We keep hearing from small harness shops and panel builders who still cut and strip hookup wire by hand. They'd buy a benchtop machine that takes wire off a reel, cuts it to length and strips both ends by itself. Think mid-priced: cost matters, but a shop that buys one expects it to hold its lengths for years. We'd build about 500 a year.

It has to handle stranded wire from 0.14 to 4 mm², up to 3.8 mm over the insulation. Strip lengths go up to 20 mm on the leading end and 12 mm on the trailing end, on pieces from 70 mm to 5 m. Length should be within ±0.5 mm on a 100 mm piece. For everyday thin wire I want 2,500 pieces an hour at 100 mm, for a full shift in a normal dry workshop. Wire comes off the reel curled, and the pieces should come out straight. The reel stands to the right and the pieces leave to the left.

Everything that sticks out must fit in 600 mm of bench width, 480 mm of depth and 300 mm of height. Two people must be able to lift it, so keep it under 36 kg. It uses the trade's V-blades: 38 × 16 × 2.5 mm, 90° V, two M3 holes 8.8 mm apart and 4 mm from the heel. The cutting head must come off for cleaning without opening the case. We sell in 110 V and 220 V countries and want one machine for both, with a standard C13 cord. It should also be able to switch an air blast from a 6 bar shop line (4 mm tube) and a 24 V accessory on a four-pole M12 plug.

The designer's answer:

## What the wire asks for

I size the cutter for 4.5 mm², a little over the limit. Copper shears at about 150 N/mm², so 4.5 × 150 = 675 N; I take 700 N on each blade. Pulling a sleeve off, or hitting a snag, I take as 80 N along the wire. At 2,500 pieces an hour each piece has 1.44 s. Carrying 32 kg by two handles puts about 160 N on each.

## Reaching the trailing end

The leading end is easy: feed it past the blades, close them to depth, pull back. After the cut, nothing behind the blades holds the trailing end. So a second pair of driven rollers stands after the blades and backs the tail between them.

From right to left the wire passes a straightener, an inlet guide, the inlet rollers, a guide tube, the blades and the outlet rollers. The outlet nip is 24 mm past the blades, so a 20 mm leading strip stays short of it.

The tube's nose ends 1 mm from the lower blade, where the tail has to go. A solenoid with 4 mm of stroke tips the tube 6.7° about a pivot near its rear end. The nose rises 83.5 × sin 6.7° = 9.7 mm, and the tail passes below.

| Choice | Taken | Alternative | Why it loses |
|---|---|---|---|
| Clearing the tail's way | tipping tube, 4 mm stroke | tube that slides back | needs at least 12 − 3.5 = 8.5 mm of travel, and the next wire drawn back with it |
| Blade motion | both blades, opposed | fixed lower blade | its V would need resetting for every wire diameter to keep the cut even |
| Blade drive | stepper and crank | air cylinder at 6 bar | 700 N needs a 39 mm piston, a depth stop for each wire, and air at all times |
| Upper roller drive | gears on fixed centres, sliding coupling | gears on the roller shafts | the gap changes by 3.5 mm; module 1 teeth overlap by 2 mm |
| Frame | 8 mm plate | mechanisms on the 1.5 mm case | (8/1.5)³: about 150 times less stiff |

## Gripping without stalling

Each feed unit has two knurled 24 mm rollers. The lower one turns on a fixed axis, and the upper one rides in a block on two 6 mm pins. One pin is pressed in; the other floats in slots and finds its own pitch. A thumbwheel sets the gap from 0.5 to 4 mm, 1 mm a turn. A hand cam lifts the roller for threading.

The pressure spring gives 89 N at the smallest gap and 104 N at the widest. I estimate that the wire slips at about 80 N. At the lower speeds for heavy wire the motor gives 0.9 × 24/14 = 1.54 N·m at the roller, or 128 N at its 12 mm radius, so a snag should slip rather than lose steps.

Rollers at 10 turns a second feed 10 × π × 24 = 754 mm/s. A quarter step is 0.055 mm of wire.

## Closing two blades to depth

One crank with two opposed pins, 6 mm off its axis, drives both slides through 17 mm links. A 70° turn moves each blade 5.4 mm. The V edges open to 10 mm and overlap by 0.9 mm when shut. A quarter step moves a blade 0.013 mm at most, fine enough to set stripping depth.

At 40° before dead centre each blade moves 4.9 mm per radian, so two blades at 700 N ask 2 × 700 × 0.0049 = 6.9 N·m. With friction I estimate 11 N·m at worst. At the lower speeds for heavy wire the 16:64 belt gives 3.3 × 4 = 13.2 N·m.

The crank ends in a tongue that plugs into the drive shaft. With its guard off, the cutter comes away forwards after two M5 screws.

## One plate, one set of bores

The front plate, 386 × 188 × 8 mm, carries every mechanism. The motors stand behind it on a 5 mm plate and four pillars, in slots with 8 mm of belt take-up. The case carries no mechanism: its floor and sides are one folded sheet.

## Two mains voltages

A selector puts the transformer's two primaries in series or in parallel. The 350 VA toroid and a rectifier feed three stepper drivers at 35 V; a converter makes 24 V for the rest. The drivers sit on heat sinks on the rear cover, under the vents, and a 120 mm fan blows in from the right side.

## Materials and processes at 500 a year

Few shapes repay tooling at this volume, so nearly all are cut from sheet or bar.

| Pieces | Material | Process and what it asks |
|---|---|---|
| Base, cover, rear cover, cutter guard | DC01 | laser, bend (the rear cover stays flat), paint; earth points masked |
| Tray, loom rail | DX51D | laser, bend; bare zinc conducts |
| Front and motor plates | S235 | laser, drill, zinc; front plate bored in one set-up |
| Feed frames, roller blocks, gear brackets | 6061 | milled; in frames and brackets, bearing bores and dowel holes from one set-up |
| Shafts, gears, crankshaft | 42CrMo4 | turned, gear teeth hobbed; paired journals in one cut |
| Feed rollers | 16MnCr5 | turned, knurled, case hardened |
| Lifters | C45 | laser, hardened, hook ground |
| Lower slide | 31CrMoV9 | milled, nitrided, ground |
| Upper slide, cutter wall, rails | 42CrMo4 | milled, ways ground; wall and rails hardened and nickel plated |
| Links | CuSn12 | milled, reamed |
| Blast pipe | 304 | 4 × 3 mm tube, cut and bent |
| Blades | M2 | laser, hardened, ground |
| Straightener rollers | acetal | turned |
| Shaft spacers, spring caps, posts | 11SMnPb30 | turned, plated |

Bought: motors, drivers, pulleys, belts, bearings, bushes, solenoid, sensor, display, transformer, mains parts, valve and air fittings, fan, handles, feet and ceramic eyelets.

## Order of assembly

1. Fit the base with nuts, feet, handles and fan.
2. Load the tray aside and screw it in from below.
3. Build the front plate aside: knobs, tube lift, air nozzle with its pipe, both feed units, cutter drive, motor plate, belts and home sensor. Hang it on two dowels in the sill and screw it on.
4. Plug in the cutter and fit its guard.
5. Load the rear cover aside, connect it and screw it on.
6. Lay the remaining wiring from above, then fit cover, panel and straightener.

## Check against the brief

| Target | Verdict |
|---|---|
| 600 × 480 × 300 mm | met as drawn: 547 × 425 × 262 mm with straightener and fittings, which leaves 55 mm of depth; that the cord's plug, the accessory's M12 plug and the air tube fit there with their bends isn't shown, so measure them, and specify angled plugs if straight ones are too long; to be checked again with the interlocked cover asked for below, which may take some of that depth |
| Under 36 kg, lifted by two | mass met by the design's 32 kg; weigh the first machine with that cover on; lift to be tested: four M4 screws bolt a handle to each side, as snap-in barbs would hook only 0.7 mm behind the sheet; fingertips 18.5 mm deep put 160 × 18.5 / 29.5 = 100 N on the two upper screws, and 50 N under a head is 1 N/mm² of shear in 2 mm of ABS; before release the handles must pass a load test with a margin over 160 N each |
| 3.8 mm insulation | met: narrowest bore 4.5 mm, roller gap to 4 mm |
| 0.14 to 4 mm² | to be tested; three change tubes for thin wire come in the box, like the fitted one but with bores of 1.5, 2.5 and 3.5 mm, as a 1.1 mm wire would lie 1.7 mm off the axis in the bore of 4.5 mm |
| Strips of 20 and 12 mm, from 70 mm long | lengths met: the tail needs 26 mm of sleeve past the blades, so 20 + 26 + 12 = 58 mm; the pull is to be tested, as the rollers slip at about the 80 N that I allow for a tight sleeve; with nothing in hand, stiffer pressure springs are to be worked out, with slip still below the motor's 128 N |
| Up to 5 m | met: the feed is endless |
| Reel on the right, pieces out on the left | met: the wire runs from right to left |
| ±0.5 mm on 100 mm, for years | to be tested, new and worn; the step is fine enough, slip decides |
| 2,500 an hour | to be tested; about 200 mm of wire travel and six blade strokes take 0.62 s of 1.44 s at full speed; ramps and the tube's lift are to be worked out to fit the other 0.82 s |
| Straight pieces | to be tested: seven rollers, upper row adjustable |
| Full shift | to be tested for heat; the cutter wants oil every 8 hours |
| V-blades | met: seats for 38 × 16 × 2.5 mm hold heel and both edges, with M3 holes 8.8 mm apart and 4 mm from the heel |
| Cutter off from outside | met as drawn: two M4 screws free the guard and two M5 the cutter, all outside the case; the interlocked cover must leave them in reach |
| 110 and 220 V, C13 cord | met: two 110 V primaries in parallel or in series, and a C14 inlet |
| Air and accessory | connections met, for an accessory that draws up to 0.1 A; the brief doesn't say what it draws, so ask; more needs a stronger 24 V output; a bent pipe, glued into the nozzle to keep its aim, points the blast at the blades, as the bare nozzle would blow at the operator; how well it clears them is to be tested |
| Mid price, 500 a year | not costed; parts and assembly must be priced before release |

Rollers and blade mouth are open, and the stop key is a process stop, not an emergency stop. That need is missed: before release the machine needs an interlocked cover over both, a latching emergency stop and a safety review. Still to be worked out are the cover's hinge, its openings for the wire, the reach to knobs and cutter, the depth that it takes, and the circuit by which its switch and the emergency stop cut the drives, with the time that rollers and blades then take to stand still. The model has neither cover nor emergency stop.

Trade-offs I accept:
- The hot solenoid has little in hand: I estimate 23 N against 17 N needed at the start; its pull must be measured hot, on 4 mm² wire, before release. Solid conductors above 2.5 mm² are excluded, because it can't bend them.
- Pieces too short for the tail to be pulled are only ringed there and keep that sleeve.
- The slides have no seals.

design.py (build123d, millimetres) builds the pieces and their assembly, and ends with product, the parts list, where each made piece names the folder of its shop programs. Its other words: bodies: what moves as one, the first standing still; joins: how the copies of a body hold; joints: a tree, each at 0 in the pose drawn; stops: copies that meet at the end of a range; loops: pins that close a linkage; couples: gears, screws, belts and cables; followers: pushed along until they touch; springs: their two ends; order: each copy with the way it comes from, and how far; show: about six seconds of the product at work; yearly: how many are made in a year; spec: the ratings, loads, sizes and flows of such a product; drives: what moves each axis; tools: tool points with their payload; harnesses: wires and cables with their ends, holds and runs, cut to length. Part 1 of 7:

FILE: design.py
"""Benchtop wire cutting and stripping machine for 0.1 to 4.5 mm2. The wire runs from right to left."""
from math import acos, asin, copysign, cos, degrees, hypot, pi, radians, sin, sqrt, tan
from types import SimpleNamespace

from build123d import *


# ---------------------------------------------------------------- sizes

LEFT, RIGHT, FRONT, BACK, DOWN, UP = (-1, 0, 0), (1, 0, 0), (0, -1, 0), (0, 1, 0), (0, 0, -1), (0, 0, 1)

# Standard parts and fits
PITCH = {3: 0.5, 4: 0.7, 5: 0.8, 6: 1}
CLEARANCE = {3: 3.4, 4: 4.5, 5: 5.5, 6: 6.6}
COUNTERBORE = {3: 6, 4: 7.5, 5: 9}
HEAD_SEAT = {3: 3.5, 4: 4.5, 5: 5}  # depths of the counterbores
SUNK_HEAD = 2.24  # ISO 10642, across the head by the thread's diameter
NUTS = {3: (5.5, 2.4), 4: (7, 3.2), 6: (10, 5.2), 12: (15, 3)}  # across flats, height
NUT_FLANGE_D, NUT_FLANGE_T, FLANGE_NUT_H = 10, 0.8, 4.6  # DIN 6923 M4
WASHERS, TOOTHED_WASHER = {3: (3.2, 7, 0.5), 4: (4.3, 9, 0.8), 6: (6.4, 12, 1.6)}, (4.3, 8, 0.8)  # bore, outside, height
CLINCH = {3: (4.2, 6.3, 1.5), 4: (5.4, 7.9, 2), 5: (6.4, 8.7, 2), 6: (8.7, 11, 4)}  # hole, body, height
BEARINGS = {"688": (8, 16, 5), "694": (4, 11, 4), "F6800": (10, 19, 5), "6901": (12, 24, 6)}
BEARING_FLANGE_D, BEARING_FLANGE_T, BEARING_EDGE = 21, 1, 0.2
SHAFT_RING_GROOVE, BORE_RING_GROOVE = (9.6, 1.1), (25.2, 1.3)  # DIN 471 10 x 1 and DIN 472 24 x 1.2
DOWEL_D, DOWEL_L = 4, 12
SLIP, RUN = 0.02, 0.05  # taken off a shaft for a hub that slips on, and for a running fit
JOURNAL_FIT, PLASTIC_FIT = 0.005, 0.08  # bearings: journals k5 are so much over, h5 under; seats in acetal; seats in metal are H7
PIN_FIT, BUSH_FIT, SLEEVE_FIT = 0.02, 0.03, 0.015  # dowel holes are reamed so much under; bushes and the crank sleeve are so much over
LEAD_IN, CHAMFER, JOURNAL_RELIEF, CENTRE_D = 0.3, 0.5, 0.3, 3
ROOT_R, ROOT_CHAMFER = 0.5, 0.7  # inside corners of hardened pieces, and the edges that run in them

# Wire line. The face of the front plate is y = 0.
WIRE_Y, WIRE_Z = -38, 96

# Case
CASE_W, CASE_D, CASE_TOP = 390, 350, 262
SHEET, BEND_R = 1.5, 1.5
FLANGE, FLANGE_GAP, CORNER_L, CORNER_GAP = 17.5, 0.5, 20, 0.3
FOOT_D, FOOT_H = 30, 20
FOOT_SEAT = 10  # of its screw
FEET = [(x, y) for x in (-171, 171) for y in (31, 320)]
FLOOR = FOOT_H + SHEET
REAR_Y = CASE_D - SHEET
PLATE_W, PLATE_T, PLATE_BOTTOM, PLATE_TOP = 386, 8, 22, 210
SLOPE, KNEE_Y = 16, 172
BROW_Z = CASE_TOP - (KNEE_Y - PLATE_T) * tan(radians(SLOPE))
SCREW_INSET, BROW_SCREW_Z = 10, 204
SILL_Z, REAR_SCREW_X = FOOT_H + SCREW_INSET, CASE_W / 2 - SCREW_INSET
SILL_SCREWS = [(x, SILL_Z) for x in (-142, 0, 142)]
BROW_SCREWS = [(x, BROW_SCREW_Z) for x, _ in SILL_SCREWS]
SILL_DOWELS, SILL_DOWEL_L = [(x, SILL_Z) for x in (-70, 70)], 10  # carry the front plate while it is screwed on
SIDE_SCREWS = [(x, z) for x in (-REAR_SCREW_X, REAR_SCREW_X) for z in (157, 187)]  # tie the sides to the back of the front plate
COVER_STUDS = [(x, 215) for x in (-REAR_SCREW_X, REAR_SCREW_X)]  # tie the sides to the cover above the handles
COVER_STUD_L, COVER_STUD_COLLAR, COVER_STUD_HOLE = 10, (5.5, 0.8), 6  # ISO 13918 PT M4
BROW_LIP_Z = 197  # lower edge of the cover's front lip
REAR_BASE_SCREWS = [(x, z) for x in (-REAR_SCREW_X, REAR_SCREW_X) for z in (70, 210)] + [(x, SILL_Z) for x in (-70, 70)]
REAR_LIP_SCREWS = [(x, CASE_TOP - SCREW_INSET) for x, _ in SILL_SCREWS]
VENT_D, VENT_PITCH, VENT_COLUMNS, VENT_ROWS, VENT_Y = 3.5, 9, 34, 5, 297
HANDLE_AT, HANDLE_FLANGE, HANDLE_CUTOUT, HANDLE_DEPTH = (161, 177), (108, 37), (88, 32), 20
HANDLE_WALL, HANDLE_CHEEK_T, HANDLE_LIP = 1.5, 2, 11
HANDLE_SCREWS = [(x, z) for x in (-49, 49) for z in (-11, 11)]  # about its middle
SPARE_SIDE_HOLES = [(287, 234), (320, 234), (257, 192), (271, 192)]  # for an air filter and regulator
FAN_AT, FAN_OPENING = (86, 87), 112
FAN_SIZE, FAN_PITCH, FAN_T = 120, 105, 25  # standard 120 mm fan face
GUARD_WIRE, GUARD_RINGS, GUARD_RING_PITCH, GUARD_RISE = 1.6, 8, 7, 4

# Operating panel, in its own frame: x across, y up the slope, z out of the cover
PANEL_UP_SLOPE, PANEL_SIZE, PANEL_T, FOIL_T = 84, (325, 132), 1, 0.3
FILM_T, KEY_SPAN = 0.3, 17  # the clear lower ply of the keypad, and its opening under each key
PANEL_WINDOW = (292, 104)  # in the cover
PANEL_SCREWS = [(x, y) for x in (-144, 0, 144) for y in (-60, 60)]
DISPLAY_AT, DISPLAY_SIZE = (-79, 4), (105.5, 67.2)  # 4.3 inch colour module
DISPLAY_POSTS = [(DISPLAY_AT[0] + x, DISPLAY_AT[1] + y) for x in (-59, 59) for y in (-32, 32)]
DISPLAY_BOARD, DISPLAY_SOCKET_X, DISPLAY_SOCKET = (126, 74), 40, (14, 7, 7.5)
KEY_X, KEY_PITCH, KEY_SIZE, KEY_RISE = 3.5, 19, 15, 0.3
KEY_ROWS = {31: (0, 1, 2, 3, 5), 12: range(7), -7: range(7), -33: (0, 2, 4, 6)}
KEYS = [(KEY_X + KEY_PITCH * k, y) for y, columns in KEY_ROWS.items() for k in columns]
LAMP_RISE = 10.5
LAMPS = [(x, y + LAMP_RISE) for x, y in KEYS[-4:]]
KEY_BOARD_AT, KEY_BOARD_SIZE, KEY_PLUG, STOP_KEY = (62, 0), (142, 96), (-11, 41.5), KEYS[-2]
KEY_BOARD_POSTS = [(KEY_X + KEY_PITCH * (k + 0.5), y) for k in (0, 2, 4, 6) for y in (-19, 22)]
PANEL_POST_H, BOARD_T = 8, 1.6
KEY_SWITCH_H = 8.5  # tactile switches 6 x 6, whose stems end 0.1 under the pillows
RULE_LENGTH, RULE_Y, RULE_DEPTH, TICK_W = 280, -50, 0.1, 0.2
RULE_TICKS = [((mm - RULE_LENGTH / 2, RULE_Y), (mm - RULE_LENGTH / 2, RULE_Y - {0: 5, 5: 3.5}.get(mm % 10, 2))) for mm in range(RULE_LENGTH + 1)]

# Feed units, in their own frame: x outward from the roller axes, y as in the machine, z from just under the wire line
FEED_X, FEED_Z = 66, WIRE_Z - 1  # the thickest wire, 4.2 across, runs straight from the lower roller into the guide tube
ROLLER_D, ROLLER_W, ROLLER_HUB_D, ROLLER_L = 24, 20, 22, 29
ROLLER_Y = WIRE_Y - ROLLER_W / 2
LOWER_Z, LEAST_GAP, GAP_RANGE, LIFT = -13, 0.5, 3.5, 7
UPPER_Z = LOWER_Z + ROLLER_D + LEAST_GAP
SHAFT_D, SHAFT_WINDOW = 10, 13
SHAFT_FLAT, SHAFT_FLAT_L, SHAFT_COLLAR_D, SHAFT_COLLAR_L = 4.5, 6, 12.5, 2
BLOCK_FRONT, BLOCK_BACK, BLOCK_HALF_W = 18.5, 44, 19.5
SEAT_FRONT, SEAT_HALF_W, SEAT_R, LEVER_ROOM_Z, LEVER_ROOM_R = 12, 12, 6, -10, 4.5  # the front bearings stand forward of the blocks
FRAME_BOTTOM, FRAME_SEAT, FRAME_TOP, POST_IN, POST_OUT = -51, -1, 72, 20, 34
FRAME_FOOT_TOP, FRAME_FOOT_R = -24, 8.5
POST_MID = (POST_IN + POST_OUT) / 2
FRAME_SCREWS, FRAME_DOWELS = [(-7, -32), (POST_MID, -42), (POST_MID, 42)], [(-12, -42), (POST_MID, 32)]
FRAME_THREAD_L, FRAME_DOWEL_SEAT = 5.1, 8
SLIDE_BOTTOM, SLIDE_STEP, SLIDE_TOP, SLIDE_NECK_Y = -0.5, 39, 65, 25
GUIDE_X, GUIDE_Y, GUIDE_D, GUIDE_L, GUIDE_SEAT_L, GUIDE_RELIEF_D = 14.5, 35, 6, 100, 18, 6.5
GUIDE_PIN_D, GUIDE_BUSH_BORE, GUIDE_BUSH_D, GUIDE_BUSH_L = 5.98, 6.02, 8, 8  # pins 6 f7 in bushes to ISO 3547, as pressed in
FLOATING_GUIDE, FIXED_GUIDE = GUIDES = [(-GUIDE_X, GUIDE_Y), (GUIDE_X, GUIDE_Y)]
GUIDE_FLOAT, FLOAT_SLOT_DEPTH, FLOAT_END_PLAY = 0.6, 4.2, 0.4  # the second pin finds its own pitch in two slots
FLOATING_PIN_L = FRAME_TOP - FRAME_SEAT + 2 * FLOAT_SLOT_DEPTH - FLOAT_END_PLAY
BRIDGE_T, BRIDGE_W, BRIDGE_SCREWS = 10, 18, [(POST_MID, GUIDE_Y + side * 4.5) for side in (-1, 1)]
PRESSURE_SPRING = {"wire": 1.6, "outer": 12, "active_coils": 14, "free_length": 59, "fitted_length": 38}  # 89 N
SPRING_FLOOR, SPRING_POCKET_D, SPRING_CAP_T, SPRING_SPIGOT_D, SPRING_SPIGOT_L = 28, 13, 3, 8.4, 4
LIFTER_T, LIFTER_SCREWS, LIFTER_FOOT, LIFTER_SPINE, LIFTER_R = 4, [(-10, 30), (10, 30)], (24, 36), (-16, -4), 3.5
HOOK_END, HOOK_H, NOSE_W = 22, 8, 3
KNOB_AT, KNOB_TILT = (13, 85), 18
KNOB_TURN, KNOB_BACK, KNOB_PIN_Y, KNOB_BORE_L = 120, -1.3, -6.3, 8
KNOB_RIM_D, KNOB_RIM_H, KNOB_BOSS_D, KNOB_BOSS_H, KNOB_WING_L, KNOB_WING_T, KNOB_WING_H, KNOB_H = 26, 3, 22, 10, 37, 7, 6, 19.5
LIFT_LEVER_L, LIFT_LEVER_TIP_R, LIFT_LEVER_T, LIFT_LEVER_H, LIFT_LEVER_TILT = 30, 4, 8, 16, 120  # at the outlet
WAVE_SPRING, KNOB_RECESS_D, KNOB_RECESS_L, DIAL_HOLE_D = (10, 14), 14.5, 2, 23
CAM_R, CAM_FLAT, CAM_REST, CAM_NOSE_R, CAM_SHAFT_D, CAM_BUSH_D, CAM_STOP_R, CAM_PIN_D = 11.5, 4, 11.1, 1, 8, 10, 8.5, 3
CAM_FLANK_R = 6.5  # the spring's arm stays under 5.3
CAM_FRONT, CAM_BACK, CAM_STOP_DEPTH = BLOCK_FRONT - LIFTER_T - 1, BLOCK_FRONT + 0.5, 3.5
HOOK_Z = KNOB_AT[1] + CAM_R - LIFT
GAP_Y, GAP_Z, WHEEL_D, WHEEL_W, WHEEL_X, WHEEL_SLOT = 16.5, 54, 44, 6.5, 41, (11, 42)
GAP_THREAD, GAP_PITCH, GAP_HEAD_D, GAP_NECK_D, GAP_HEAD_L = 10, 1, 14, 5, 14  # one turn opens the rollers by 1 mm
GAP_NECK_L, GAP_RELIEF_D, GAP_RELIEF_L = 2, 8.4, 2
GAP_THREAD_L = POST_OUT - POST_IN + GAP_RANGE
NOSE_TIP, NOSE_ROOT = GAP_Z + (GAP_NECK_D + NOSE_W - GAP_NECK_L) / 2, GAP_Z + GAP_HEAD_D / 2 + 0.5
DIAL_T, DIAL_TICK_DEPTH, DIAL_TICKS = 0.5, 0.3, [[(WHEEL_X + x, GAP_Z + 4.5 * k) for x in (9.5, 12.5)] for k in range(-4, 5)]
DIAL_OUTLINE = [(-5, 102, 4), (-5, 42, 4), (12, 42, 2), (31, 25, 3), (54, 25, 3), (69, 41, 3), (69, 91, 3), (52, 102, 3)]
COLLAR_Y, ROLLER_SEAT_D, ROLLER_SCREW_Z = SEAT_FRONT - BEARING_FLANGE_T, BEARINGS["F6800"][1], 24.5
WHEEL_HUB_D, WHEEL_HUB_L, WHEEL_SCREW_Z, STEM_D, STEM_FLAT, STEM_FLAT_L = 16, 15.5, 12, 8, 3, 8
WHEEL_RIM_Z = WHEEL_X + (GAP_RANGE - WHEEL_W) / 2 - POST_IN - GAP_THREAD_L

# Drive of the upper roller: equal greased spur gears on fixed centres, and an Oldham coupling that follows the roller up and down
GEAR_MODULE, GEAR_TEETH, GEAR_W, GEAR_Y, BACKLASH = 1, 27, 8, 63, 0.05
GEAR_R = GEAR_MODULE * GEAR_TEETH / 2
MESH_Z = LOWER_Z + GEAR_R
PINION_HUB_D, PINION_HUB_L = 19, 8
COUPLING_D, COUPLING_HUB_L, COUPLING_BOSS_L, COUPLING_SCREW_Z, DOG_W, DOG_H, DISC_D, DISC_PLAY = 24, 8, 1, 4.5, 6, 3.5, 28, 0.2
COUPLING_Y, GEAR_FACE = BLOCK_BACK + BEARING_FLANGE_T, GEAR_Y - COUPLING_BOSS_L
DISC_Y = COUPLING_Y + COUPLING_HUB_L + DISC_PLAY
DISC_T, DISC_THROW = GEAR_FACE - DISC_PLAY - DISC_Y, UPPER_Z + LIFT - MESH_Z - GEAR_R
BRACKET_FRONT, BRACKET_BACK, BRACKET_R, BRACKET_SCREW_SEAT = 73, 82, 14, 8
BRACKET_SEATS = [(0, side * GEAR_R) for side in (-1, 1)]
BRACKET_SCREWS, BRACKET_DOWELS = ([(POST_MID, side * z) for side in (-1, 1)] for z in (12, 22))
BRACKET_FLANGES = (BRACKET_FRONT - BEARING_FLANGE_T, BRACKET_BACK + BEARING_FLANGE_T)
PINION_Y, PINION_SCREW_Y, PINION_END = GEAR_Y - PINION_HUB_L, GEAR_Y - PINION_HUB_L / 2, BRACKET_FLANGES[1] - BEARINGS["F6800"][2]
STUB_END = BRACKET_FLANGES[1] + 2.5

# Cutter, in its own frame: the origin is where the wire line meets the shear plane
CUT_X = -42
BLADE_L, BLADE_W, BLADE_T, BLADE_HOLE_PITCH = 38, 16, 2.5, 8.8  # the trade's V-blade
BLADE_NOTCH, BLADE_HOLE_END, BLADE_BEVEL, BLADE_OPEN = 7, 4, 30, 5
BLADE_HEEL = BLADE_OPEN - BLADE_NOTCH + BLADE_L
BLADE_HOLES = [(side * BLADE_HOLE_PITCH / 2, BLADE_HEEL - BLADE_HOLE_END) for side in (-1, 1)]
BLADE_EDGE = [(-BLADE_W, -BLADE_W), (0, 0), (BLADE_W, -BLADE_W)]
BLADE_HOLE_D, LOOP_T, LOOP_RIM, LOOP_EYE_TOP = 3.2, 1, 2, 12
TOWER_LEFT, TOWER_HALF_D, TOWER_BOTTOM, TOWER_TOP = -18, 28, 21, 107
RAIL_SIZE, RAIL_CHAMFER, RAIL_LEFT, RAIL_SCREW_Y, RAIL_SCREW_Z = 12, 0.3, -9, 24, (40, 63, 86)
RAIL_DOWEL_D, RAIL_DOWEL_Z = 3, (34, 92)
RAIL_MID = RAIL_LEFT + RAIL_SIZE / 2
CARRIER_T, CARRIER_W, CARRIER_BOTTOM, CARRIER_TOP = 6, 40, -39, 96
WINDOW_W, WINDOW_BOTTOM, WINDOW_TOP, WINDOW_R = 26, -25, 73, 3.5
LEDGE_W, LEDGE_T, LEDGE_TOP = 22, 1.5, -27
ROLLER_ROOM_D, ROLLER_ROOM_R = 7, 3.5
OIL_WAY_D, OIL_WAY_DEPTH, OIL_DISH_R, TROUGH_W, TROUGH_DEPTH = 3, 0.4, 8, 2, 1.5
WALL_OIL_WAY = [(0, 74), (0, 64), (-10, 56), (10, 44), (-10, 34)]
RAM_BOTTOM, RAM_TOP, SLIDE_PLAY = 16, 68, 0.02
CRANK_AT, CRANK_R, LINK_L, LINK_T, PIN_D = (17, 64), 6, 17, 5, 5
RAM_BACK, RAM_STEP = RAIL_LEFT + SLIDE_PLAY, -CARRIER_T - 2 * SLIDE_PLAY
RAM_W, RAM_WING_W = WINDOW_W - 2 * SLIDE_PLAY, 2 * (TOWER_HALF_D - RAIL_SIZE - 0.2)
LINK_OIL_WAY = [(-PIN_D - OIL_WAY_D, 0), (LINK_L + PIN_D + OIL_WAY_D, 0)]
CRANK_START, CUT_TURN = 15, 70  # the cut ends just short of dead centre, where the links push hardest
WRIST_RISE, WRIST_SHUT = (CRANK_R * sin(radians(a)) + sqrt(LINK_L**2 - (CRANK_R * cos(radians(a))) ** 2) for a in (CRANK_START, CRANK_START + CUT_TURN))
BLADE_STROKE = WRIST_SHUT - WRIST_RISE
LUG_W, LUG_H, LUG_KEY, LUG_SCREW_Y, LUG_SINK_D, FORK_W, FORK_DEPTH = 22, 10, 1, 6.5, 9.4, 5.2, 9
LUG_HEEL, LUG_HEEL_T, LUG_HEEL_R = 9, 3, 3.5  # from the wrist pin, on the side that the cut presses down
FACE_OIL_WAY, BACK_OIL_WAY = ([(0, CARRIER_TOP), (0, end)] for end in (CRANK_AT[1] + WRIST_RISE, WINDOW_TOP - OIL_WAY_D))
BLADE_SEAT, BLADE_RELIEF_D, BLADE_RELIEF_INSET = -BLADE_T - LOOP_T - SLIDE_PLAY, 3.5, 1
CUTTER_BASE_T, CUTTER_BASE_RIGHT, CUTTER_BASE_BOTTOM, CUTTER_BASE_NOTCH, CUTTER_SCREWS = 10, 26, 19.5, (17, 97), [(10.5, 101), (18, 26.5)]
TOWER_SCREWS, TOWER_DOWELS = ([(TOWER_LEFT + 5, z) for z in heights] for heights in ((47, 99), (55, 79)))
TOWER_DOWEL_SEAT = 7
CUTTER_GUARD_T, CUTTER_GUARD_RIGHT, CUTTER_GUARD_BOTTOM, CUTTER_GUARD_TOP = 1.5, 34, 32, 96  # the lugs pass 2 inside its folds
CUTTER_GUARD_R, CUTTER_GUARD_STEP, CUTTER_GUARD_LIP, CUTTER_GUARD_APRON = 0.8, 5.5, 6, 28
OIL_HOLE_X, OIL_HOLE_D = RAIL_MID - 1, 3.5
CRANK_X, CRANK_Z, CRANK_FACE = CUT_X + CRANK_AT[0], WIRE_Z + CRANK_AT[1], WIRE_Y + LINK_T / 2 + 0.2
SLEEVE_D, SLEEVE_FRONT, SLEEVE_BACK, PILOT_D, TONGUE_T, TONGUE_END = 24, -26, 4, 27, 5, 13
CRANK_DISC_D, CRANK_PIN_SEAT, TONGUE_L = 21, 6.8, 6.7
TONGUE_PLAY = 0.08  # twice what the two pilots can put the shafts out of line
DRIVE_D, DRIVE_BEARING_Y, DRIVE_BEARING_END, DRIVE_HOUSING_BACK, DRIVE_SCREW_Z = 12, 16, 76, 80, 23
DRIVE_HOUSING_D, DRIVE_LIP_D, DRIVE_EAR_T, DRIVE_EAR_L, DRIVE_EAR_W = 32, 21, 6, 59, 34
DRIVE_HEAD_D, DRIVE_COLLAR_D, DRIVE_SLOT_FLOOR, DRIVE_SLOT_DEPTH = 18, 15.5, TONGUE_END + 0.8, TONGUE_L
KEY_W, KEY_L, KEYWAY_FLOOR, KEYWAY_ROOF = 4, 16, DRIVE_D / 2 - 2.5, DRIVE_D / 2 + 1.8  # parallel key to DIN 6885
FLAG_Y, FLAG_HUB_D, FLAG_HUB_L, FLAG_T, FLAG_R, FLAG_SCREW_R = 112, 26, 8, 1, 31, 9.5
FLAG_HOLES = [(0, side * FLAG_SCREW_R) for side in (-1, 1)]
FLAG_SECTOR, HOME_TURN = 120, 46  # the flag enters the sensor with 1 mm between the V edges
SENSOR_X, SENSOR_Y, SENSOR_SCREW_Z = CRANK_X + 37, FLAG_Y + FLAG_HUB_L + FLAG_T / 2, 9
SENSOR_END, SENSOR_SOCKET = 22, (6, 9.4, 6)
SENSOR_BLOCK, SENSOR_LEAD_ROOM, SENSOR_BLOCK_SCREWS = (12, 21, 26), 2, [(7, -3.5), (7, 3.5)]

# Belt drives, HTD 5M, and stepper motors: NEMA 23 for the feeds, NEMA 34 for the cutter
BELT_PITCH, BELT_BACK, PITCH_LINE, TOOTH_H, TOOTH_W = 5, 1.7, 0.57, 2.1, 3.05
FEED_TEETH, CUTTER_TEETH = 24, 64
FEED_SPEED, CUTTER_SPEED = 3600, 1200  # of rollers and crank with thin wire, in degrees a second
FEED_TORQUES, CUTTER_TORQUES = (0.9, 2.0), (3.3, 4.5)  # of the motors, at the lower speeds for heavy wire and holding, in N m
FEED_CENTRES, CUTTER_CENTRES = 51.9, 105.5  # belts 200 and 425 long
FEED_BELT_W, CUTTER_BELT_W, PULLEY_MARGIN = 9, 15, 1.5
FEED_PULLEY_W, CUTTER_PULLEY_W = FEED_BELT_W + 2 * PULLEY_MARGIN, CUTTER_BELT_W + 2 * PULLEY_MARGIN
FEED_PULLEY_Y, CUTTER_PULLEY_Y = 86, 81  # a belt can be passed between its pulley and the motor plate
FEED_BELT_Y, CUTTER_BELT_Y = FEED_PULLEY_Y + FEED_PULLEY_W / 2, CUTTER_PULLEY_Y + CUTTER_PULLEY_W / 2
FEED_MOTOR_PULLEY = SimpleNamespace(teeth=14, width=FEED_PULLEY_W, flange_d=26, flange_t=1, hub_d=20, hub_l=7, screw_z=3, screw_l=6)
CUTTER_MOTOR_PULLEY = SimpleNamespace(teeth=16, width=CUTTER_PULLEY_W, flange_d=30, flange_t=1, hub_d=28, hub_l=8, screw_z=4, screw_l=8)
FEED_RATIO, CUTTER_RATIO = FEED_TEETH / FEED_MOTOR_PULLEY.teeth, CUTTER_TEETH / CUTTER_MOTOR_PULLEY.teeth
BELT_ROOM, BELT_RELIEF_DEPTH = 2, 3  # the outlet's gear bracket is cut back round the cutter's belt
BELT_RELIEF_AT = (-FEED_X - CRANK_X, FEED_Z + MESH_Z - CRANK_Z)
END_STOP_R, END_STOP_START, END_STOP_D, END_STOP_L, END_STOP_PLAY, NOTCH_R = 22, 90 - CUT_TURN / 2, 8, 24, 0.8, 18
MOTOR_PLATE_Y, MOTOR_PLATE_T, MOTOR_PLATE_W, MOTOR_PLATE_Z = 105, 5, 310, (35, 182, 207)  # its bottom, and its top left and right of the notch
NUT_PLATE_RIM, NUT_PLATE_T = 6.5, 5
MOTOR_PLATE_VENTS, MOTOR_PLATE_VENT = [(-95, 142), (0, 60)], (56, 32)
MOTOR_Y = MOTOR_PLATE_Y + MOTOR_PLATE_T
NEMA_23 = SimpleNamespace(size=57, length=76, pitch=47.14, hole=5, screw=4, pilot=38.1, flange_t=5, corner=9.5, tie_pitch=30,
                          shaft_d=8, shaft_l=21, flat=3.5, flat_l=15)
NEMA_34 = SimpleNamespace(size=86, length=80, pitch=69.6, hole=5.5, screw=5, pilot=73, flange_t=10, corner=14, tie_pitch=46,
                          shaft_d=14, shaft_l=37, flat=6, flat_l=25)
MOTOR_BELL_L, MOTOR_PILOT_H, MOTOR_SHAFT_IN, MOTOR_OUTLET, BELT_TAKE_UP = 16, 1.6, 30, (14, 8, 9), 8
FEED_MOTOR_AT = {hand: (hand * (FEED_X + FEED_CENTRES), FEED_Z + LOWER_Z) for hand in (1, -1)}
CUTTER_MOTOR_AT = (CRANK_X + CUTTER_CENTRES, CRANK_Z)
MOTORS = {  # frame, place, and the way the leads leave
    "outlet feed": (NEMA_23, FEED_MOTOR_AT[-1], UP), "cut": (NEMA_34, CUTTER_MOTOR_AT, LEFT), "inlet feed": (NEMA_23, FEED_MOTOR_AT[1], RIGHT),
}
PILLAR_D, PILLAR_THREAD_L, LONG_PILLAR_L, SHORT_PILLAR_L = 14, 11, MOTOR_PLATE_Y - PLATE_T, MOTOR_PLATE_Y - BLOCK_BACK
LONG_PILLARS, GROMMET_AT, GROMMET_D = [(-145, 166), (145, 166)], (10, 96), 16
SHORT_PILLAR_AT, PILLAR_SCREW_SEAT = (-1, -44), 6  # in the feed unit's frame
SHORT_PILLARS = [(hand * (FEED_X + SHORT_PILLAR_AT[0]), FEED_Z + SHORT_PILLAR_AT[1]) for hand in (1, -1)]

# Guide tube and its lift, in their own frame: x and z from the pivot on the wire line
TUBE_X, TUBE_D, TUBE_BORE, TUBE_REACH, TUBE_TAIL = 45, 6, 4.5, 83.5, 3  # the widest of the change tubes; thin wire takes a bore of 1.5, 2.5 or 3.5
TUBE_NOSE_D, TUBE_NOSE_L, TUBE_TAPER_L = 5.2, 10, 1.5  # the nose passes the wire loop, so that the tube slides out of its holder
TUBE_MOUTH_D, TUBE_TILT, HOLDER_D, HOLDER_FRONT = 5.3, 6.7, 16, -50
HOLDER_SHAFT_D, HOLDER_COLLAR_D, HOLDER_MOUTH_D, BOSS_FLOOR, BOSS_LIP_D = 8, 10.5, 11, 1, 14
BOSS_D, BOSS_L, BOSS_PILOT_D, BOSS_PILOT_L, BOSS_EAR_T, BOSS_SCREW_Z = 30, 16, 20, 3, 3, 20
BOSS_KEEPER_AT = (0, -11)
LEVER_Y, LEVER_HUB_D, LEVER_HUB_L, LEVER_SCREW_Y, LEVER_T, LEVER_W, LEVER_END = 9, 16, 8, 4.5, 4, 9, (-36, -28)
SOLENOID_SIZE, SOLENOID_BOTTOM, SOLENOID_STROKE, PLUNGER_D = (40, 44, 40), -5, 4, 16
SOLENOID_WALL, SOLENOID_COIL_D, E_CLIP = 3, 37, (12, 23, 1.3)  # DIN 6799: groove, outside, thickness
SOLENOID_X, SOLENOID_Y = TUBE_X + LEVER_END[0], PLATE_T + SOLENOID_SIZE[1] / 2
SOLENOID_HOLES = [(x, z) for x in (-9, 9) for z in (6, 34)]
SOLENOID_SCREWS = [(SOLENOID_X + x, WIRE_Z + SOLENOID_BOTTOM + z) for x, z in SOLENOID_HOLES]
# 6.6 N and the plunger's weight bend the heaviest wire back
RETURN_SPRING = {"wire": 1.2, "outer": 19, "active_coils": 4, "free_length": 21, "fitted_length": 14}
STOP_SCREWS, STOP_BLOCK_D, STOP_BLOCK_TOP = [(-7, 41.5), (-7, 55)], 26, 48
STOP_SCREW_L, STOP_HEAD_H = 30, 6  # its end stands 7 above the underside of the case
PLUNGER_IN, PLUNGER_PIN_D, PLUNGER_PIN_L, PLUNGER_PIN_Z = 22, 3, 28, LEVER_END[1] - SOLENOID_BOTTOM
PLUNGER_END = PLUNGER_PIN_Z - 5

# Inlet guide, air nozzle, and the spare holes for attachments
INLET_X, INLET_FOOT_T, INLET_POST, INLET_FRONT, INLET_SCREWS = 89, 3, (10, 13), -48, [(10.5, -6.5), (10.5, 6.5)]
INLET_GUIDE_D, INLET_HEAD_D, INLET_FACE, INLET_NOSE, INLET_NOSE_D = 9, 16, INLET_POST[0] / 2 + 4, -12, 6.5
EYELET_BORE, EYELET_D, EYELET_L = 5, 8, 3
NOZZLE_AT = (6, 140)
# from the nozzle down beside the cutter's guard, and over the lifted guide tube towards the blades
BLAST_PIPE_WAY, BLAST_PIPE_BORE, BLAST_PIPE_BEND_R = [(0, -9, 0), (0, WIRE_Y, 0), (0, WIRE_Y, -22), (-13, WIRE_Y, -28)], 3, 8
SPARE_FACE_HOLES, SPARE_EDGE_HOLES = [(-138, 81), (-32, 90), (-8, 116)], (-126, -102, 92, 116)

# Straightener: x and y as in the machine, z from the wire line
BAR_SIZE, BAR_FRONT, LOWER_BAR_Z, UPPER_BAR_Z = 12, -30, -10.5, 10
BAR_Y = BAR_FRONT + BAR_SIZE / 2
LOWER_BAR_ENDS, UPPER_BAR_ENDS, BAR_POST_X, THUMBSCREW_X = (157, 340), (198, 332), (164, 179), (206, 324)
SHEAVE_D, SHEAVE_W, SHEAVE_PITCH, SHEAVE_MID_X = 22, 13, 32, 270
TREAD_D, TREAD_W, TREAD_R, SHEAVE_EDGE_R, SHEAVE_LIP_D = 20, 10, 5, 0.8, 9  # the hollow tread centres the wire
LOWER_SHEAVE_X = [SHEAVE_MID_X + SHEAVE_PITCH * (k - 1.5) for k in range(4)]
UPPER_SHEAVE_X = [SHEAVE_MID_X + SHEAVE_PITCH * (k - 1) for k in range(3)]
BAR_SPRING = {"wire": 0.8, "outer": 8, "active_coils": 5, "free_length": 20, "fitted_length": 12}
BAR_GUIDE_SLOT, BAR_POCKET_D = (5.8, 5.1), BAR_SPRING["outer"] + 0.5  # the upper bar may lean by its whole travel
BAR_TRAVEL, BAR_END_R, THUMBSCREW_L, ENTRY_PLATE_T = (-2, 6), 3.5, 32, 3
BAR_POST_D, BAR_POST_L = 10, -BAR_FRONT - BAR_SIZE
BAR_POST_BORE, BAR_SPIGOT_D, BAR_SPIGOT_L, BAR_SPIGOT_SEAT, BAR_SCREW_SEAT = 4.1, 6, 2.2, 2.4, 2.4
ENTRY_OUTLINE = [(-7, -10), (5, -10), (5, -17), (22, -17), (22, 0), (14, 0), (14, 8.5), (-7, 8.5)]  # about the wire line
ENTRY_EYELET_Z = 1.5  # every wire that lies on the lower rollers passes it straight
THUMB_PLAIN_L, THUMB_NECK_D, THUMB_NECK_L, THUMB_HEAD_D, THUMB_TOP = 14, 9, 7.5, 14, 19

# Electrics
TRAY_W, TRAY_T, TRAY_TOP, TRAY_FRONT, TRAY_BACK, TRAY_FOOT = 326, 2, 38, 186, 316, 18
TRAY_SCREWS = [(x, y) for x in (-140, 0, 140) for y in (TRAY_FRONT - 11, TRAY_BACK + 11)]
TRAY_MID = (TRAY_FRONT + TRAY_BACK) / 2
TRANSFORMER_AT, TRANSFORMER_D, TRANSFORMER_H, TRANSFORMER_SEAT = (-112, TRAY_MID), 118, 65, 59
PAD_D, PAD_T = 100, 1.5
TRANSFORMER_Z = TRAY_TOP + PAD_T
RECTIFIER_AT, RECTIFIER_SIZE, RECTIFIER_H, RECTIFIER_TAB_PITCH, RECTIFIER_TAB_TOP = (-46.5, 204.5), 28.6, 11, 17, 22
POWER_BOARD_AT, POWER_BOARD_SIZE = (-2, 265), (80, 80)
POWER_PLUGS = {"supply": (-20, -33), "outlet feed": (-4, -33), "cut": (9, -33), "inlet feed": (22, -33), "control": (34, 14)}
CONTROL_BOARD_AT, CONTROL_BOARD_SIZE = (88, TRAY_MID), (90, 110)
CONTROL_PLUGS = {"supply": (-38, 28), "outlet feed": (-38, 10), "cut": (-38, -6), "inlet feed": (-38, -22), "sensor": (-27, -48), "display": (-12, -48),
                 "solenoid": (3, -48), "valve": (16, -48), "fan": (29, -48), "keys": (33, -4), "socket": (24, 48)}
BOARD_HOLE_INSET, TRAY_POST_H = 5, 10
BOARD_Z = TRAY_TOP - TRAY_T + TRAY_POST_H
VALVE_AT, VALVE_SIZE, VALVE_HOLES, VALVE_PORT_Z, AIR_BORE = (149, TRAY_MID), (22, 34, 16), [(-7.5, -13), (7.5, 13)], 8, 2.5
SINK_W, SINK_H, SINK_D, SINK_BASE, SINK_LEG, SINK_Z = 82, 130, 42, 6, 10, 175
SINK_FINS, FIN_PITCH, FIN_T = 4, 12.5, 2.5  # the drivers' screws come out between the fins
SINK_SCREWS = [(side * (SINK_W - SINK_LEG) / 2, z) for side in (-1, 1) for z in (-50, 50)]
DRIVER_SIZE, DRIVER_HOLE_Z, DRIVER_FOOT_T, DRIVER_X = (75.5, 34, 118), 56, 4, (-112.5, 0, 112.5)  # 27 of room to draw each plug
REAR_SINK_SCREWS = [(driver + x, SINK_Z + z) for driver in DRIVER_X for x, z in SINK_SCREWS]
DRIVER_SOCKET_Y, DRIVER_SWITCHES = -19, (10, 7, 21)
DRIVER_SOCKETS = {"signals": ("pluggable 3.81 4", 30), "supply": ("pluggable 5.08 2", -20), "motor": ("pluggable 5.08 4", -38)}  # plug and height
MAINS_INLET_AT, MAINS_INLET_BODY, MAINS_INLET_HOLES = (-150, 66), (27, 31), [(-18, 0), (18, 0)]
SWITCH_AT, SWITCH_BODY, CUTOUT_PLAY = (-80, 66), (19, 12.7), 0.2
FILTER_AT, FILTER_BODY, FILTER_EAR_T, FILTER_HOLES = (10, 66), (50, 36, 24), 0.8, [(0, -23), (0, 23)]
FILTER_TABS, FILTER_TAB_END = {"live": (10, 17), "neutral": (-10, 17), "earth": (0, 7)}, 35
SELECTOR_AT, SELECTOR_BODY, SELECTOR_WINDOW, SELECTOR_EAR_T, SELECTOR_HOLES = (-55, 90), (22, 13, 11), (13, 8), 0.8, [(-15, 0), (15, 0)]
SELECTOR_LUG_PITCH, SELECTOR_LUG_END, NARROW_TAB_W = 7, 21, 2.8
BLOCK_AT, BLOCK_SIZE, BLOCK_POLES = (112, 62), (18, 18, 13), [(-5, 8), (5, 8)]  # the terminal block of the inrush limiter
BLOCK_EAR_T, BLOCK_HOLES = 2.5, [(0, -14), (0, 14)]
LIMITER_D, LIMITER_T, LIMITER_X, LIMITER_LEG_D = 20, 5, 27, 1
SOCKET_AT, SOCKET_L, AIR_INLET_AT, AIR_INLET_L, PANEL_THREAD = (152, 97), 14, (166, 48), 22, 12
SOCKET_H, SOCKET_FLOOR, INSERT_D, INSERT_L, AIR_INLET_H = 9, 1, 8, 7, 9
FITTING_L, FITTING_STUD_L, VALVE_COIL_H, VALVE_PORT_L, AIR_TUBE_D = 17, 3.5, 32, 5, 4
EARTH_AT, FLOOR_EARTH_AT, TRAY_EARTH_AT, COVER_EARTH_AT, FRAME_EARTH_AT = (-105, 82), (-55, 146), (-154, 197), (-162, BROW_SCREW_Z), (-45, 66)
EARTH_STUD_D, EARTH_STUD_L, EARTH_EYE_D, EARTH_SLEEVE_D, EARTH_SLEEVE_Z, EARTH_SLEEVE_ENDS = 4, 16, 8, 4.6, 2.4, (7, 16)
INLET_TABS, INLET_TAB_END, INLET_FLANGE_T = {"live": (7, -8), "neutral": (-7, 3), "earth": (0, 10)}, -27, 3
INLET_DEPTH, INLET_PINS = 17, [(-7, 3, 12), (7, 3, 12), (0, 7, 15)]  # IEC 60320 C14: the earth pin makes first
SWITCH_TABS, SWITCH_TAB_END, TAB_W, WIDE_TAB_W, TAB_T, TAB_GRIP, TAB_SLEEVE_L = (-3.5, 3.5), -17.1, 4.8, 6.3, 0.8, 6, 6  # blades to IEC 61210
EARTH_TAB_X, EARTH_TAB_H = 9, 12
CASE_BONDS, UNIT_BONDS = {"rear cover": 175, "cover": 215}, {"tray": 135, "motor plate": 0}  # the tags under the two nuts of the base's stud, in degrees

# What holds the wiring
PLUGS = {"JST PH 3": (7.8, 4.5, 4.5), "JST XH 4": (12.3, 5.7, 5), "pluggable 3.81 4": (16, 11, 6), "pluggable 5.08 2": (10.2, 15, 8),
         "pluggable 5.08 4": (20.3, 15, 8)}  # along the pins, across them, and into the socket
CABLE_D, EARTH_LEAD_D, SUPPLY_PAIR_D, FAN_PAIR_D, MOTOR_LEAD_D, FRONT_LOOM_D, RIBBON_W, RIBBON_T = 4.8, 3, 5.8, 2.8, 4.8, 5.5, 25.4, 1
WALL_X, ROOF = CASE_W / 2 - SHEET, CASE_TOP - SHEET
CLIP_SIZE, CLIP_T, CLIP_L, CLIP_MOUTH = 19, 1.5, 10, 3
TIE_SLOT, MOUNT_H, SADDLE_SIZE, SADDLE_FLOOR, SADDLE_AT = (4, 1.5), 4.5, (10, 15, 8), 2.5, (42, 101)
TIE_MOUNTS = {  # in the base: place, the way its lead runs, and the way it faces
    "rear corner": ((-WALL_X, 312, 62), DOWN, RIGHT), "left side": ((-WALL_X, 245, 36), FRONT, RIGHT), "left floor": ((-166, 150, FLOOR), RIGHT, UP),
    "front floor": ((-172, 105, FLOOR), FRONT, UP), "front side": ((-WALL_X, 80, 155), UP, RIGHT), "right floor": ((72, 152, FLOOR), RIGHT, UP),
    "fan side": ((WALL_X, 176, 72), BACK, LEFT), "motor side": ((WALL_X, 222, 138), BACK, LEFT), "valve side": ((WALL_X, 292, 118), FRONT, LEFT),
}
COVER_CLIP_Y, RIBBON_RISE_X, RIBBON_FOLD = 210, 104, (KEY_BOARD_AT[0] + KEY_PLUG[0], 238)  # a hand reaches these clips through the panel's window
DISPLAY_CLIP = ((-62, COVER_CLIP_Y, ROOF), FRONT, DOWN)
RIBBON_CLIPS = {"rear clip": ((84, RIBBON_FOLD[1], ROOF), RIGHT, DOWN), "front clip": ((RIBBON_FOLD[0], COVER_CLIP_Y, ROOF), FRONT, DOWN)}
SMALL_P_CLIP, WIDE_P_CLIP, P_CLIP_W, P_CLIP_T, P_CLIP_REACH = 4.8, 6.4, 9.5, 1.2, 9  # for two mains cores, and for four in a sleeve
REAR_P_CLIPS = {  # screw, the way its cores run, and bore
    "inlet clip": ((-108, 45), RIGHT, SMALL_P_CLIP), "limiter clip": ((89, 77), UP, SMALL_P_CLIP), "right clip": ((-18, 92), RIGHT, WIDE_P_CLIP),
    "left clip": ((-90, 92), RIGHT, WIDE_P_CLIP), "corner clip": ((-161, 140), UP, WIDE_P_CLIP),
}
SIDE_P_CLIP, PRIMARY_PLUG_AT, SPLICES_AT = (TRAY_MID - P_CLIP_REACH, 110), (-184, TRAY_MID, 154), (30, 344, 100)
HOSE_GROMMET_AT, HOSE_GROMMET_D, HOSE_GROMMET_RIM, HOSE_GROMMET_LIP = (27, 86), 8, 11, 2
LOOM_T, LOOM_H, LOOM_Y, LOOM_Z, LOOM_ENDS, LOOM_FOOT, LOOM_SCREW_INSET = 2, 28, 266, 179, (-46, 175), 20, 12.5  # the rail before the drivers
LOOM_HEELS = (LOOM_ENDS[0] + LOOM_T, LOOM_ENDS[1])
LOOM_SCREWS = [(x - LOOM_SCREW_INSET, LOOM_Z) for x in LOOM_HEELS]
LOOM_SLOT, LOOM_BAR = (7, 3), 5
LOOM_TIES = {"lower tie 1": (-32, -1), "lower tie 2": (18, -1), "lower tie 3": (92, -1), "upper tie 1": (-12, 1), "upper tie 2": (92, 1)}  # x and edge

# ---------------------------------------------------------------- sketches and features

ON = (Align.CENTER, Align.CENTER, Align.MIN)
UNDER = (Align.CENTER, Align.CENTER, Align.MAX)
SLOPE_PLANE = Plane((0, PLATE_T, BROW_Z), RIGHT, (0, -sin(radians(SLOPE)), cos(radians(SLOPE))))
PANEL_PLANE = Plane(SLOPE_PLANE.location * Pos(0, PANEL_UP_SLOPE))
DISPLAY_MOUTH = Plane((DISPLAY_SOCKET_X, DISPLAY_BOARD[1] / 2, -BOARD_T - DISPLAY_SOCKET[2] / 2), RIGHT, BACK)
SENSOR_MOUTH = Plane((SENSOR_END, 0, BOARD_T + SENSOR_SOCKET[2] / 2), BACK, RIGHT)


def across(y):
    """The plane of x and z at this y; it faces the operator."""
    return Plane.XZ.offset(-y)


def beside(x):
    """The plane of y and z at this x; it faces right."""
    return Plane.YZ.offset(x)


def level(z):
    return Plane.XY.offset(z)


def polar(radius, angle):
    return radius * cos(radians(angle)), radius * sin(radians(angle))

def arc(centre, radius, start, turn):
    return Edge.make_three_point_arc(*[Vector(centre) + Vector(polar(radius, start + turn * k / 2)) for k in range(3)])


def outline(*corners):
    """A face through the corners (u, v) or (u, v, radius)."""
    points = [c[:2] for c in corners]
    if sum(a[0] * b[1] - a[1] * b[0] for a, b in zip(points, points[1:] + points[:1])) < 0:
        points.reverse()
    with BuildSketch(mode=Mode.PRIVATE) as sketch:
        Polygon(*points, align=None)
        for u, v, radius in (c for c in corners if len(c) == 3 and c[2]):
            fillet(sketch.vertices().sort_by_distance((u, v, 0))[0], radius)
    return sketch.sketch


def span(u0, u1, v0, v1, radius=0):
    return outline((u0, v0, radius), (u1, v0, radius), (u1, v1, radius), (u0, v1, radius))


def half_section(*corners):
    """What a turned piece is revolved from: corners (diameter, z) or (diameter, z, radius)."""
    return Plane.XZ * outline(*[(c[0] / 2, *c[1:]) for c in corners])


def folded(points, thickness=SHEET, radius=BEND_R):
    """The section of a folded sheet: one face runs through the points, and the metal lies to its left."""
    path = [Vector(p) for p in points]
    normals = [Vector(a.Y - b.Y, b.X - a.X).normalized() for a, b in zip(path, path[1:])]
    near, far = [], []
    for point, before, after in zip(path, normals[:1] + normals, normals + normals[-1:]):
        turn = before.cross(after).Z
        radii = (0, 0) if abs(turn) < 1e-9 else (radius + thickness, radius) if turn > 0 else (radius, radius + thickness)
        other = point + (before + after) * (thickness / (1 + before.dot(after)))
        near.append((point.X, point.Y, radii[0]))
        far.append((other.X, other.Y, radii[1]))
    return outline(*near, *reversed(far))


def drill(plane, points, d, depth):
    """Holes into the face that the plane lies on; a negative depth, into a face that looks the other way."""
    with Locations(*[plane.location * Pos(*p) for p in points]):
        Cylinder(d / 2, abs(depth), align=UNDER if depth > 0 else ON, mode=Mode.SUBTRACT)


def tap(plane, points, d, depth):
    """Blind threads, with the tap drill two pitches deeper."""
    drill(plane, points, d, depth)
    drill(plane, points, d - PITCH[d], depth + copysign(2 * PITCH[d], depth))


def counterbore(plane, points, d, depth, seat=None):
    drill(plane, points, CLEARANCE[d], depth)
    drill(plane, points, COUNTERBORE[d], copysign(seat or HEAD_SEAT[d], depth))


def lead_in(plane, points, d, way=1):
    """Chamfers the mouths of holes; way is -1 in a face that looks the other way."""
    with Locations(*[plane.location * Pos(*p) * Rot(180 * (way < 0), 0, 0) for p in points]):
        Cone(d / 2 - LEAD_IN, d / 2 + LEAD_IN, 2 * LEAD_IN, align=UNDER, mode=Mode.SUBTRACT)


def bore(plane, points, d, length):
    """Reamed or bored through, with a lead-in at each end."""
    drill(plane, points, d, length)
    lead_in(plane, points, d)
    lead_in(plane.offset(-length), points, d, -1)


def ream(plane, points, d, depth):
    """Blind seats, with the drill a little deeper."""
    way = 1 if depth > 0 else -1
    drill(plane, points, d, depth)
    drill(plane, points, round(d - 0.2, 1), depth + 0.6 * way)
    lead_in(plane, points, d, way)


def pocket(sketch, depth):
    """Sunk into the face that the sketch lies on, with a radius round its floor."""
    with BuildPart(mode=Mode.PRIVATE) as hollow:
        extrude(sketch, -depth)
        fillet(hollow.faces().sort_by(Axis((0, 0, 0), sketch.face().normal_at()))[0].edges(), ROOT_R)
    add(hollow.part, mode=Mode.SUBTRACT)


def shaft_end(d, z, way, centre=False):
    """Corners of a chamfered end, in rising z; way is 1 at the upper end, and a centre hole has 60 degrees."""
    middle = [(CENTRE_D, z), (0, z - way * CENTRE_D / 2 / tan(radians(30)))] if centre else [(0, z)]
    return [(d, z - way * CHAMFER), (d - 2 * CHAMFER, z), *middle][::way]


def journals(number, start, end, hub=None):
    """Corners of the seats for a pair of bearings, relieved between them, or as far as a hub. The front seat is tight; bearings and hubs slip over the rear one."""
    d, _, width = BEARINGS[number]
    front, rear, relief = d + JOURNAL_FIT, d - JOURNAL_FIT, d - JOURNAL_RELIEF
    middle = [(relief, hub - 1), (d - SLIP, hub), (d - SLIP, end - width - 1)] if hub else [(relief, end - width - 1)]
    return [(front, start), (front, start + width), (relief, start + width + 1), *middle, (rear, end - width), (rear, end)]


def ring_groove(z):
    """Corners of the groove for a circlip behind a bearing F6800."""
    d, width = SHAFT_RING_GROOVE
    return [(d, z), (d, z + width), (SHAFT_D - RUN, z + width)]


def oil_way(plane, points):
    """A round-bottomed groove in the face that the plane lies on."""
    centres = [plane.from_local_coords((*p, OIL_WAY_D / 2 - OIL_WAY_DEPTH)) for p in points]
    for start, end in zip(centres, centres[1:]):
        run = end - start
        with BuildSketch(Plane(start, run, run.cross(plane.z_dir)), mode=Mode.PRIVATE) as section:
            SlotCenterPoint((run.length / 2, 0), (0, 0), OIL_WAY_D)
            add(span(-OIL_WAY_D, run.length + OIL_WAY_D, 0, OIL_WAY_D), mode=Mode.INTERSECT)
        revolve(section.sketch, Axis(start, run), mode=Mode.SUBTRACT)


def engrave(plane, ticks, depth):
    """The ticks of a scale, each from end to end, along x or y of the plane."""
    with BuildSketch(plane, mode=Mode.PRIVATE) as marks:
        for run in {(abs(x1 - x0), abs(y1 - y0)) for (x0, y0), (x1, y1) in ticks}:
            with Locations(*[((x0 + x1) / 2, (y0 + y1) / 2) for (x0, y0), (x1, y1) in ticks if (abs(x1 - x0), abs(y1 - y0)) == run]):
                Rectangle(*[max(length, TICK_W) for length in run])
    extrude(marks.sketch, -depth, mode=Mode.SUBTRACT)


def socket(plane, plug):
    """The hollow that takes a plug, sunk into the face that the plane lies on; its pins stand along x."""
    width, height, depth = PLUGS[plug]
    with Locations(plane):
        Box(width + CUTOUT_PLAY, height + CUTOUT_PLAY, depth, align=UNDER, mode=Mode.SUBTRACT)


def about(centre, points):
    return [(centre[0] + u, centre[1] + v) for u, v in points]


def square(pitch, centre=(0, 0)):
    return [(centre[0] + u * pitch / 2, centre[1] + v * pitch / 2) for u in (-1, 1) for v in (-1, 1)]


def board_holes(size, centre=(0, 0)):
    return [(centre[0] + u * (size[0] / 2 - BOARD_HOLE_INSET), centre[1] + v * (size[1] / 2 - BOARD_HOLE_INSET))
            for u in (-1, 1) for v in (-1, 1)]


def on_plate(hand, points):
    """Places in a feed unit's frame, as x and z of the machine."""
    return [(hand * (FEED_X + x), FEED_Z + z) for x, z in points]


def hexagon(across_flats):
    return outline(*[polar(across_flats / sqrt(3), 60 * k) for k in range(6)])


def gear_outline(teeth):
    """Involute spur teeth of 20 degrees, the first on +x."""
    pitch_r = GEAR_MODULE * teeth / 2
    base_r, tip_r, root_r = pitch_r * cos(radians(20)), pitch_r + GEAR_MODULE, pitch_r - 1.25 * GEAR_MODULE

    def half_tooth(r):
        roll = acos(min(base_r / r, 1))
        return degrees((pi * GEAR_MODULE / 2 - BACKLASH) / (2 * pitch_r) + tan(radians(20)) - radians(20) - tan(roll) + roll)

    radii = [root_r + (tip_r - root_r) * k / 4 for k in range(5)]
    with BuildSketch(mode=Mode.PRIVATE) as sketch:
        with BuildLine():
            for k in range(teeth):
                middle, following = 360 * k / teeth, 360 * (k + 1) / teeth
                rising = [polar(r, middle - half_tooth(r)) for r in radii]
                falling = [polar(r, middle + half_tooth(r)) for r in reversed(radii)]
                Spline(*rising)
                ThreePointArc(rising[-1], polar(tip_r, middle), falling[0])
                Spline(*falling)
                ThreePointArc(falling[-1], polar(root_r, (middle + following) / 2), polar(root_r, following - half_tooth(root_r)))
        make_face()
    return sketch.sketch


def round_two(r0, r1, centres):
    """The outline drawn taut round a circle at the origin and one on +x."""
    angle = 90 + degrees(asin((r1 - r0) / centres))
    (x0, y0), (x1, y1) = polar(r0, angle), polar(r1, angle)
    with BuildSketch(mode=Mode.PRIVATE) as sketch:
        with BuildLine():
            ThreePointArc((x0, y0), (-r0, 0), (x0, -y0))
            Line((x0, -y0), (centres + x1, -y1))
            ThreePointArc((centres + x1, -y1), (centres + r1, 0), (centres + x1, y1))
            Line((centres + x1, y1), (x0, y0))
        make_face()
    return sketch.sketch


def pulley_radius(teeth):
    return BELT_PITCH * teeth / (2 * pi) - PITCH_LINE
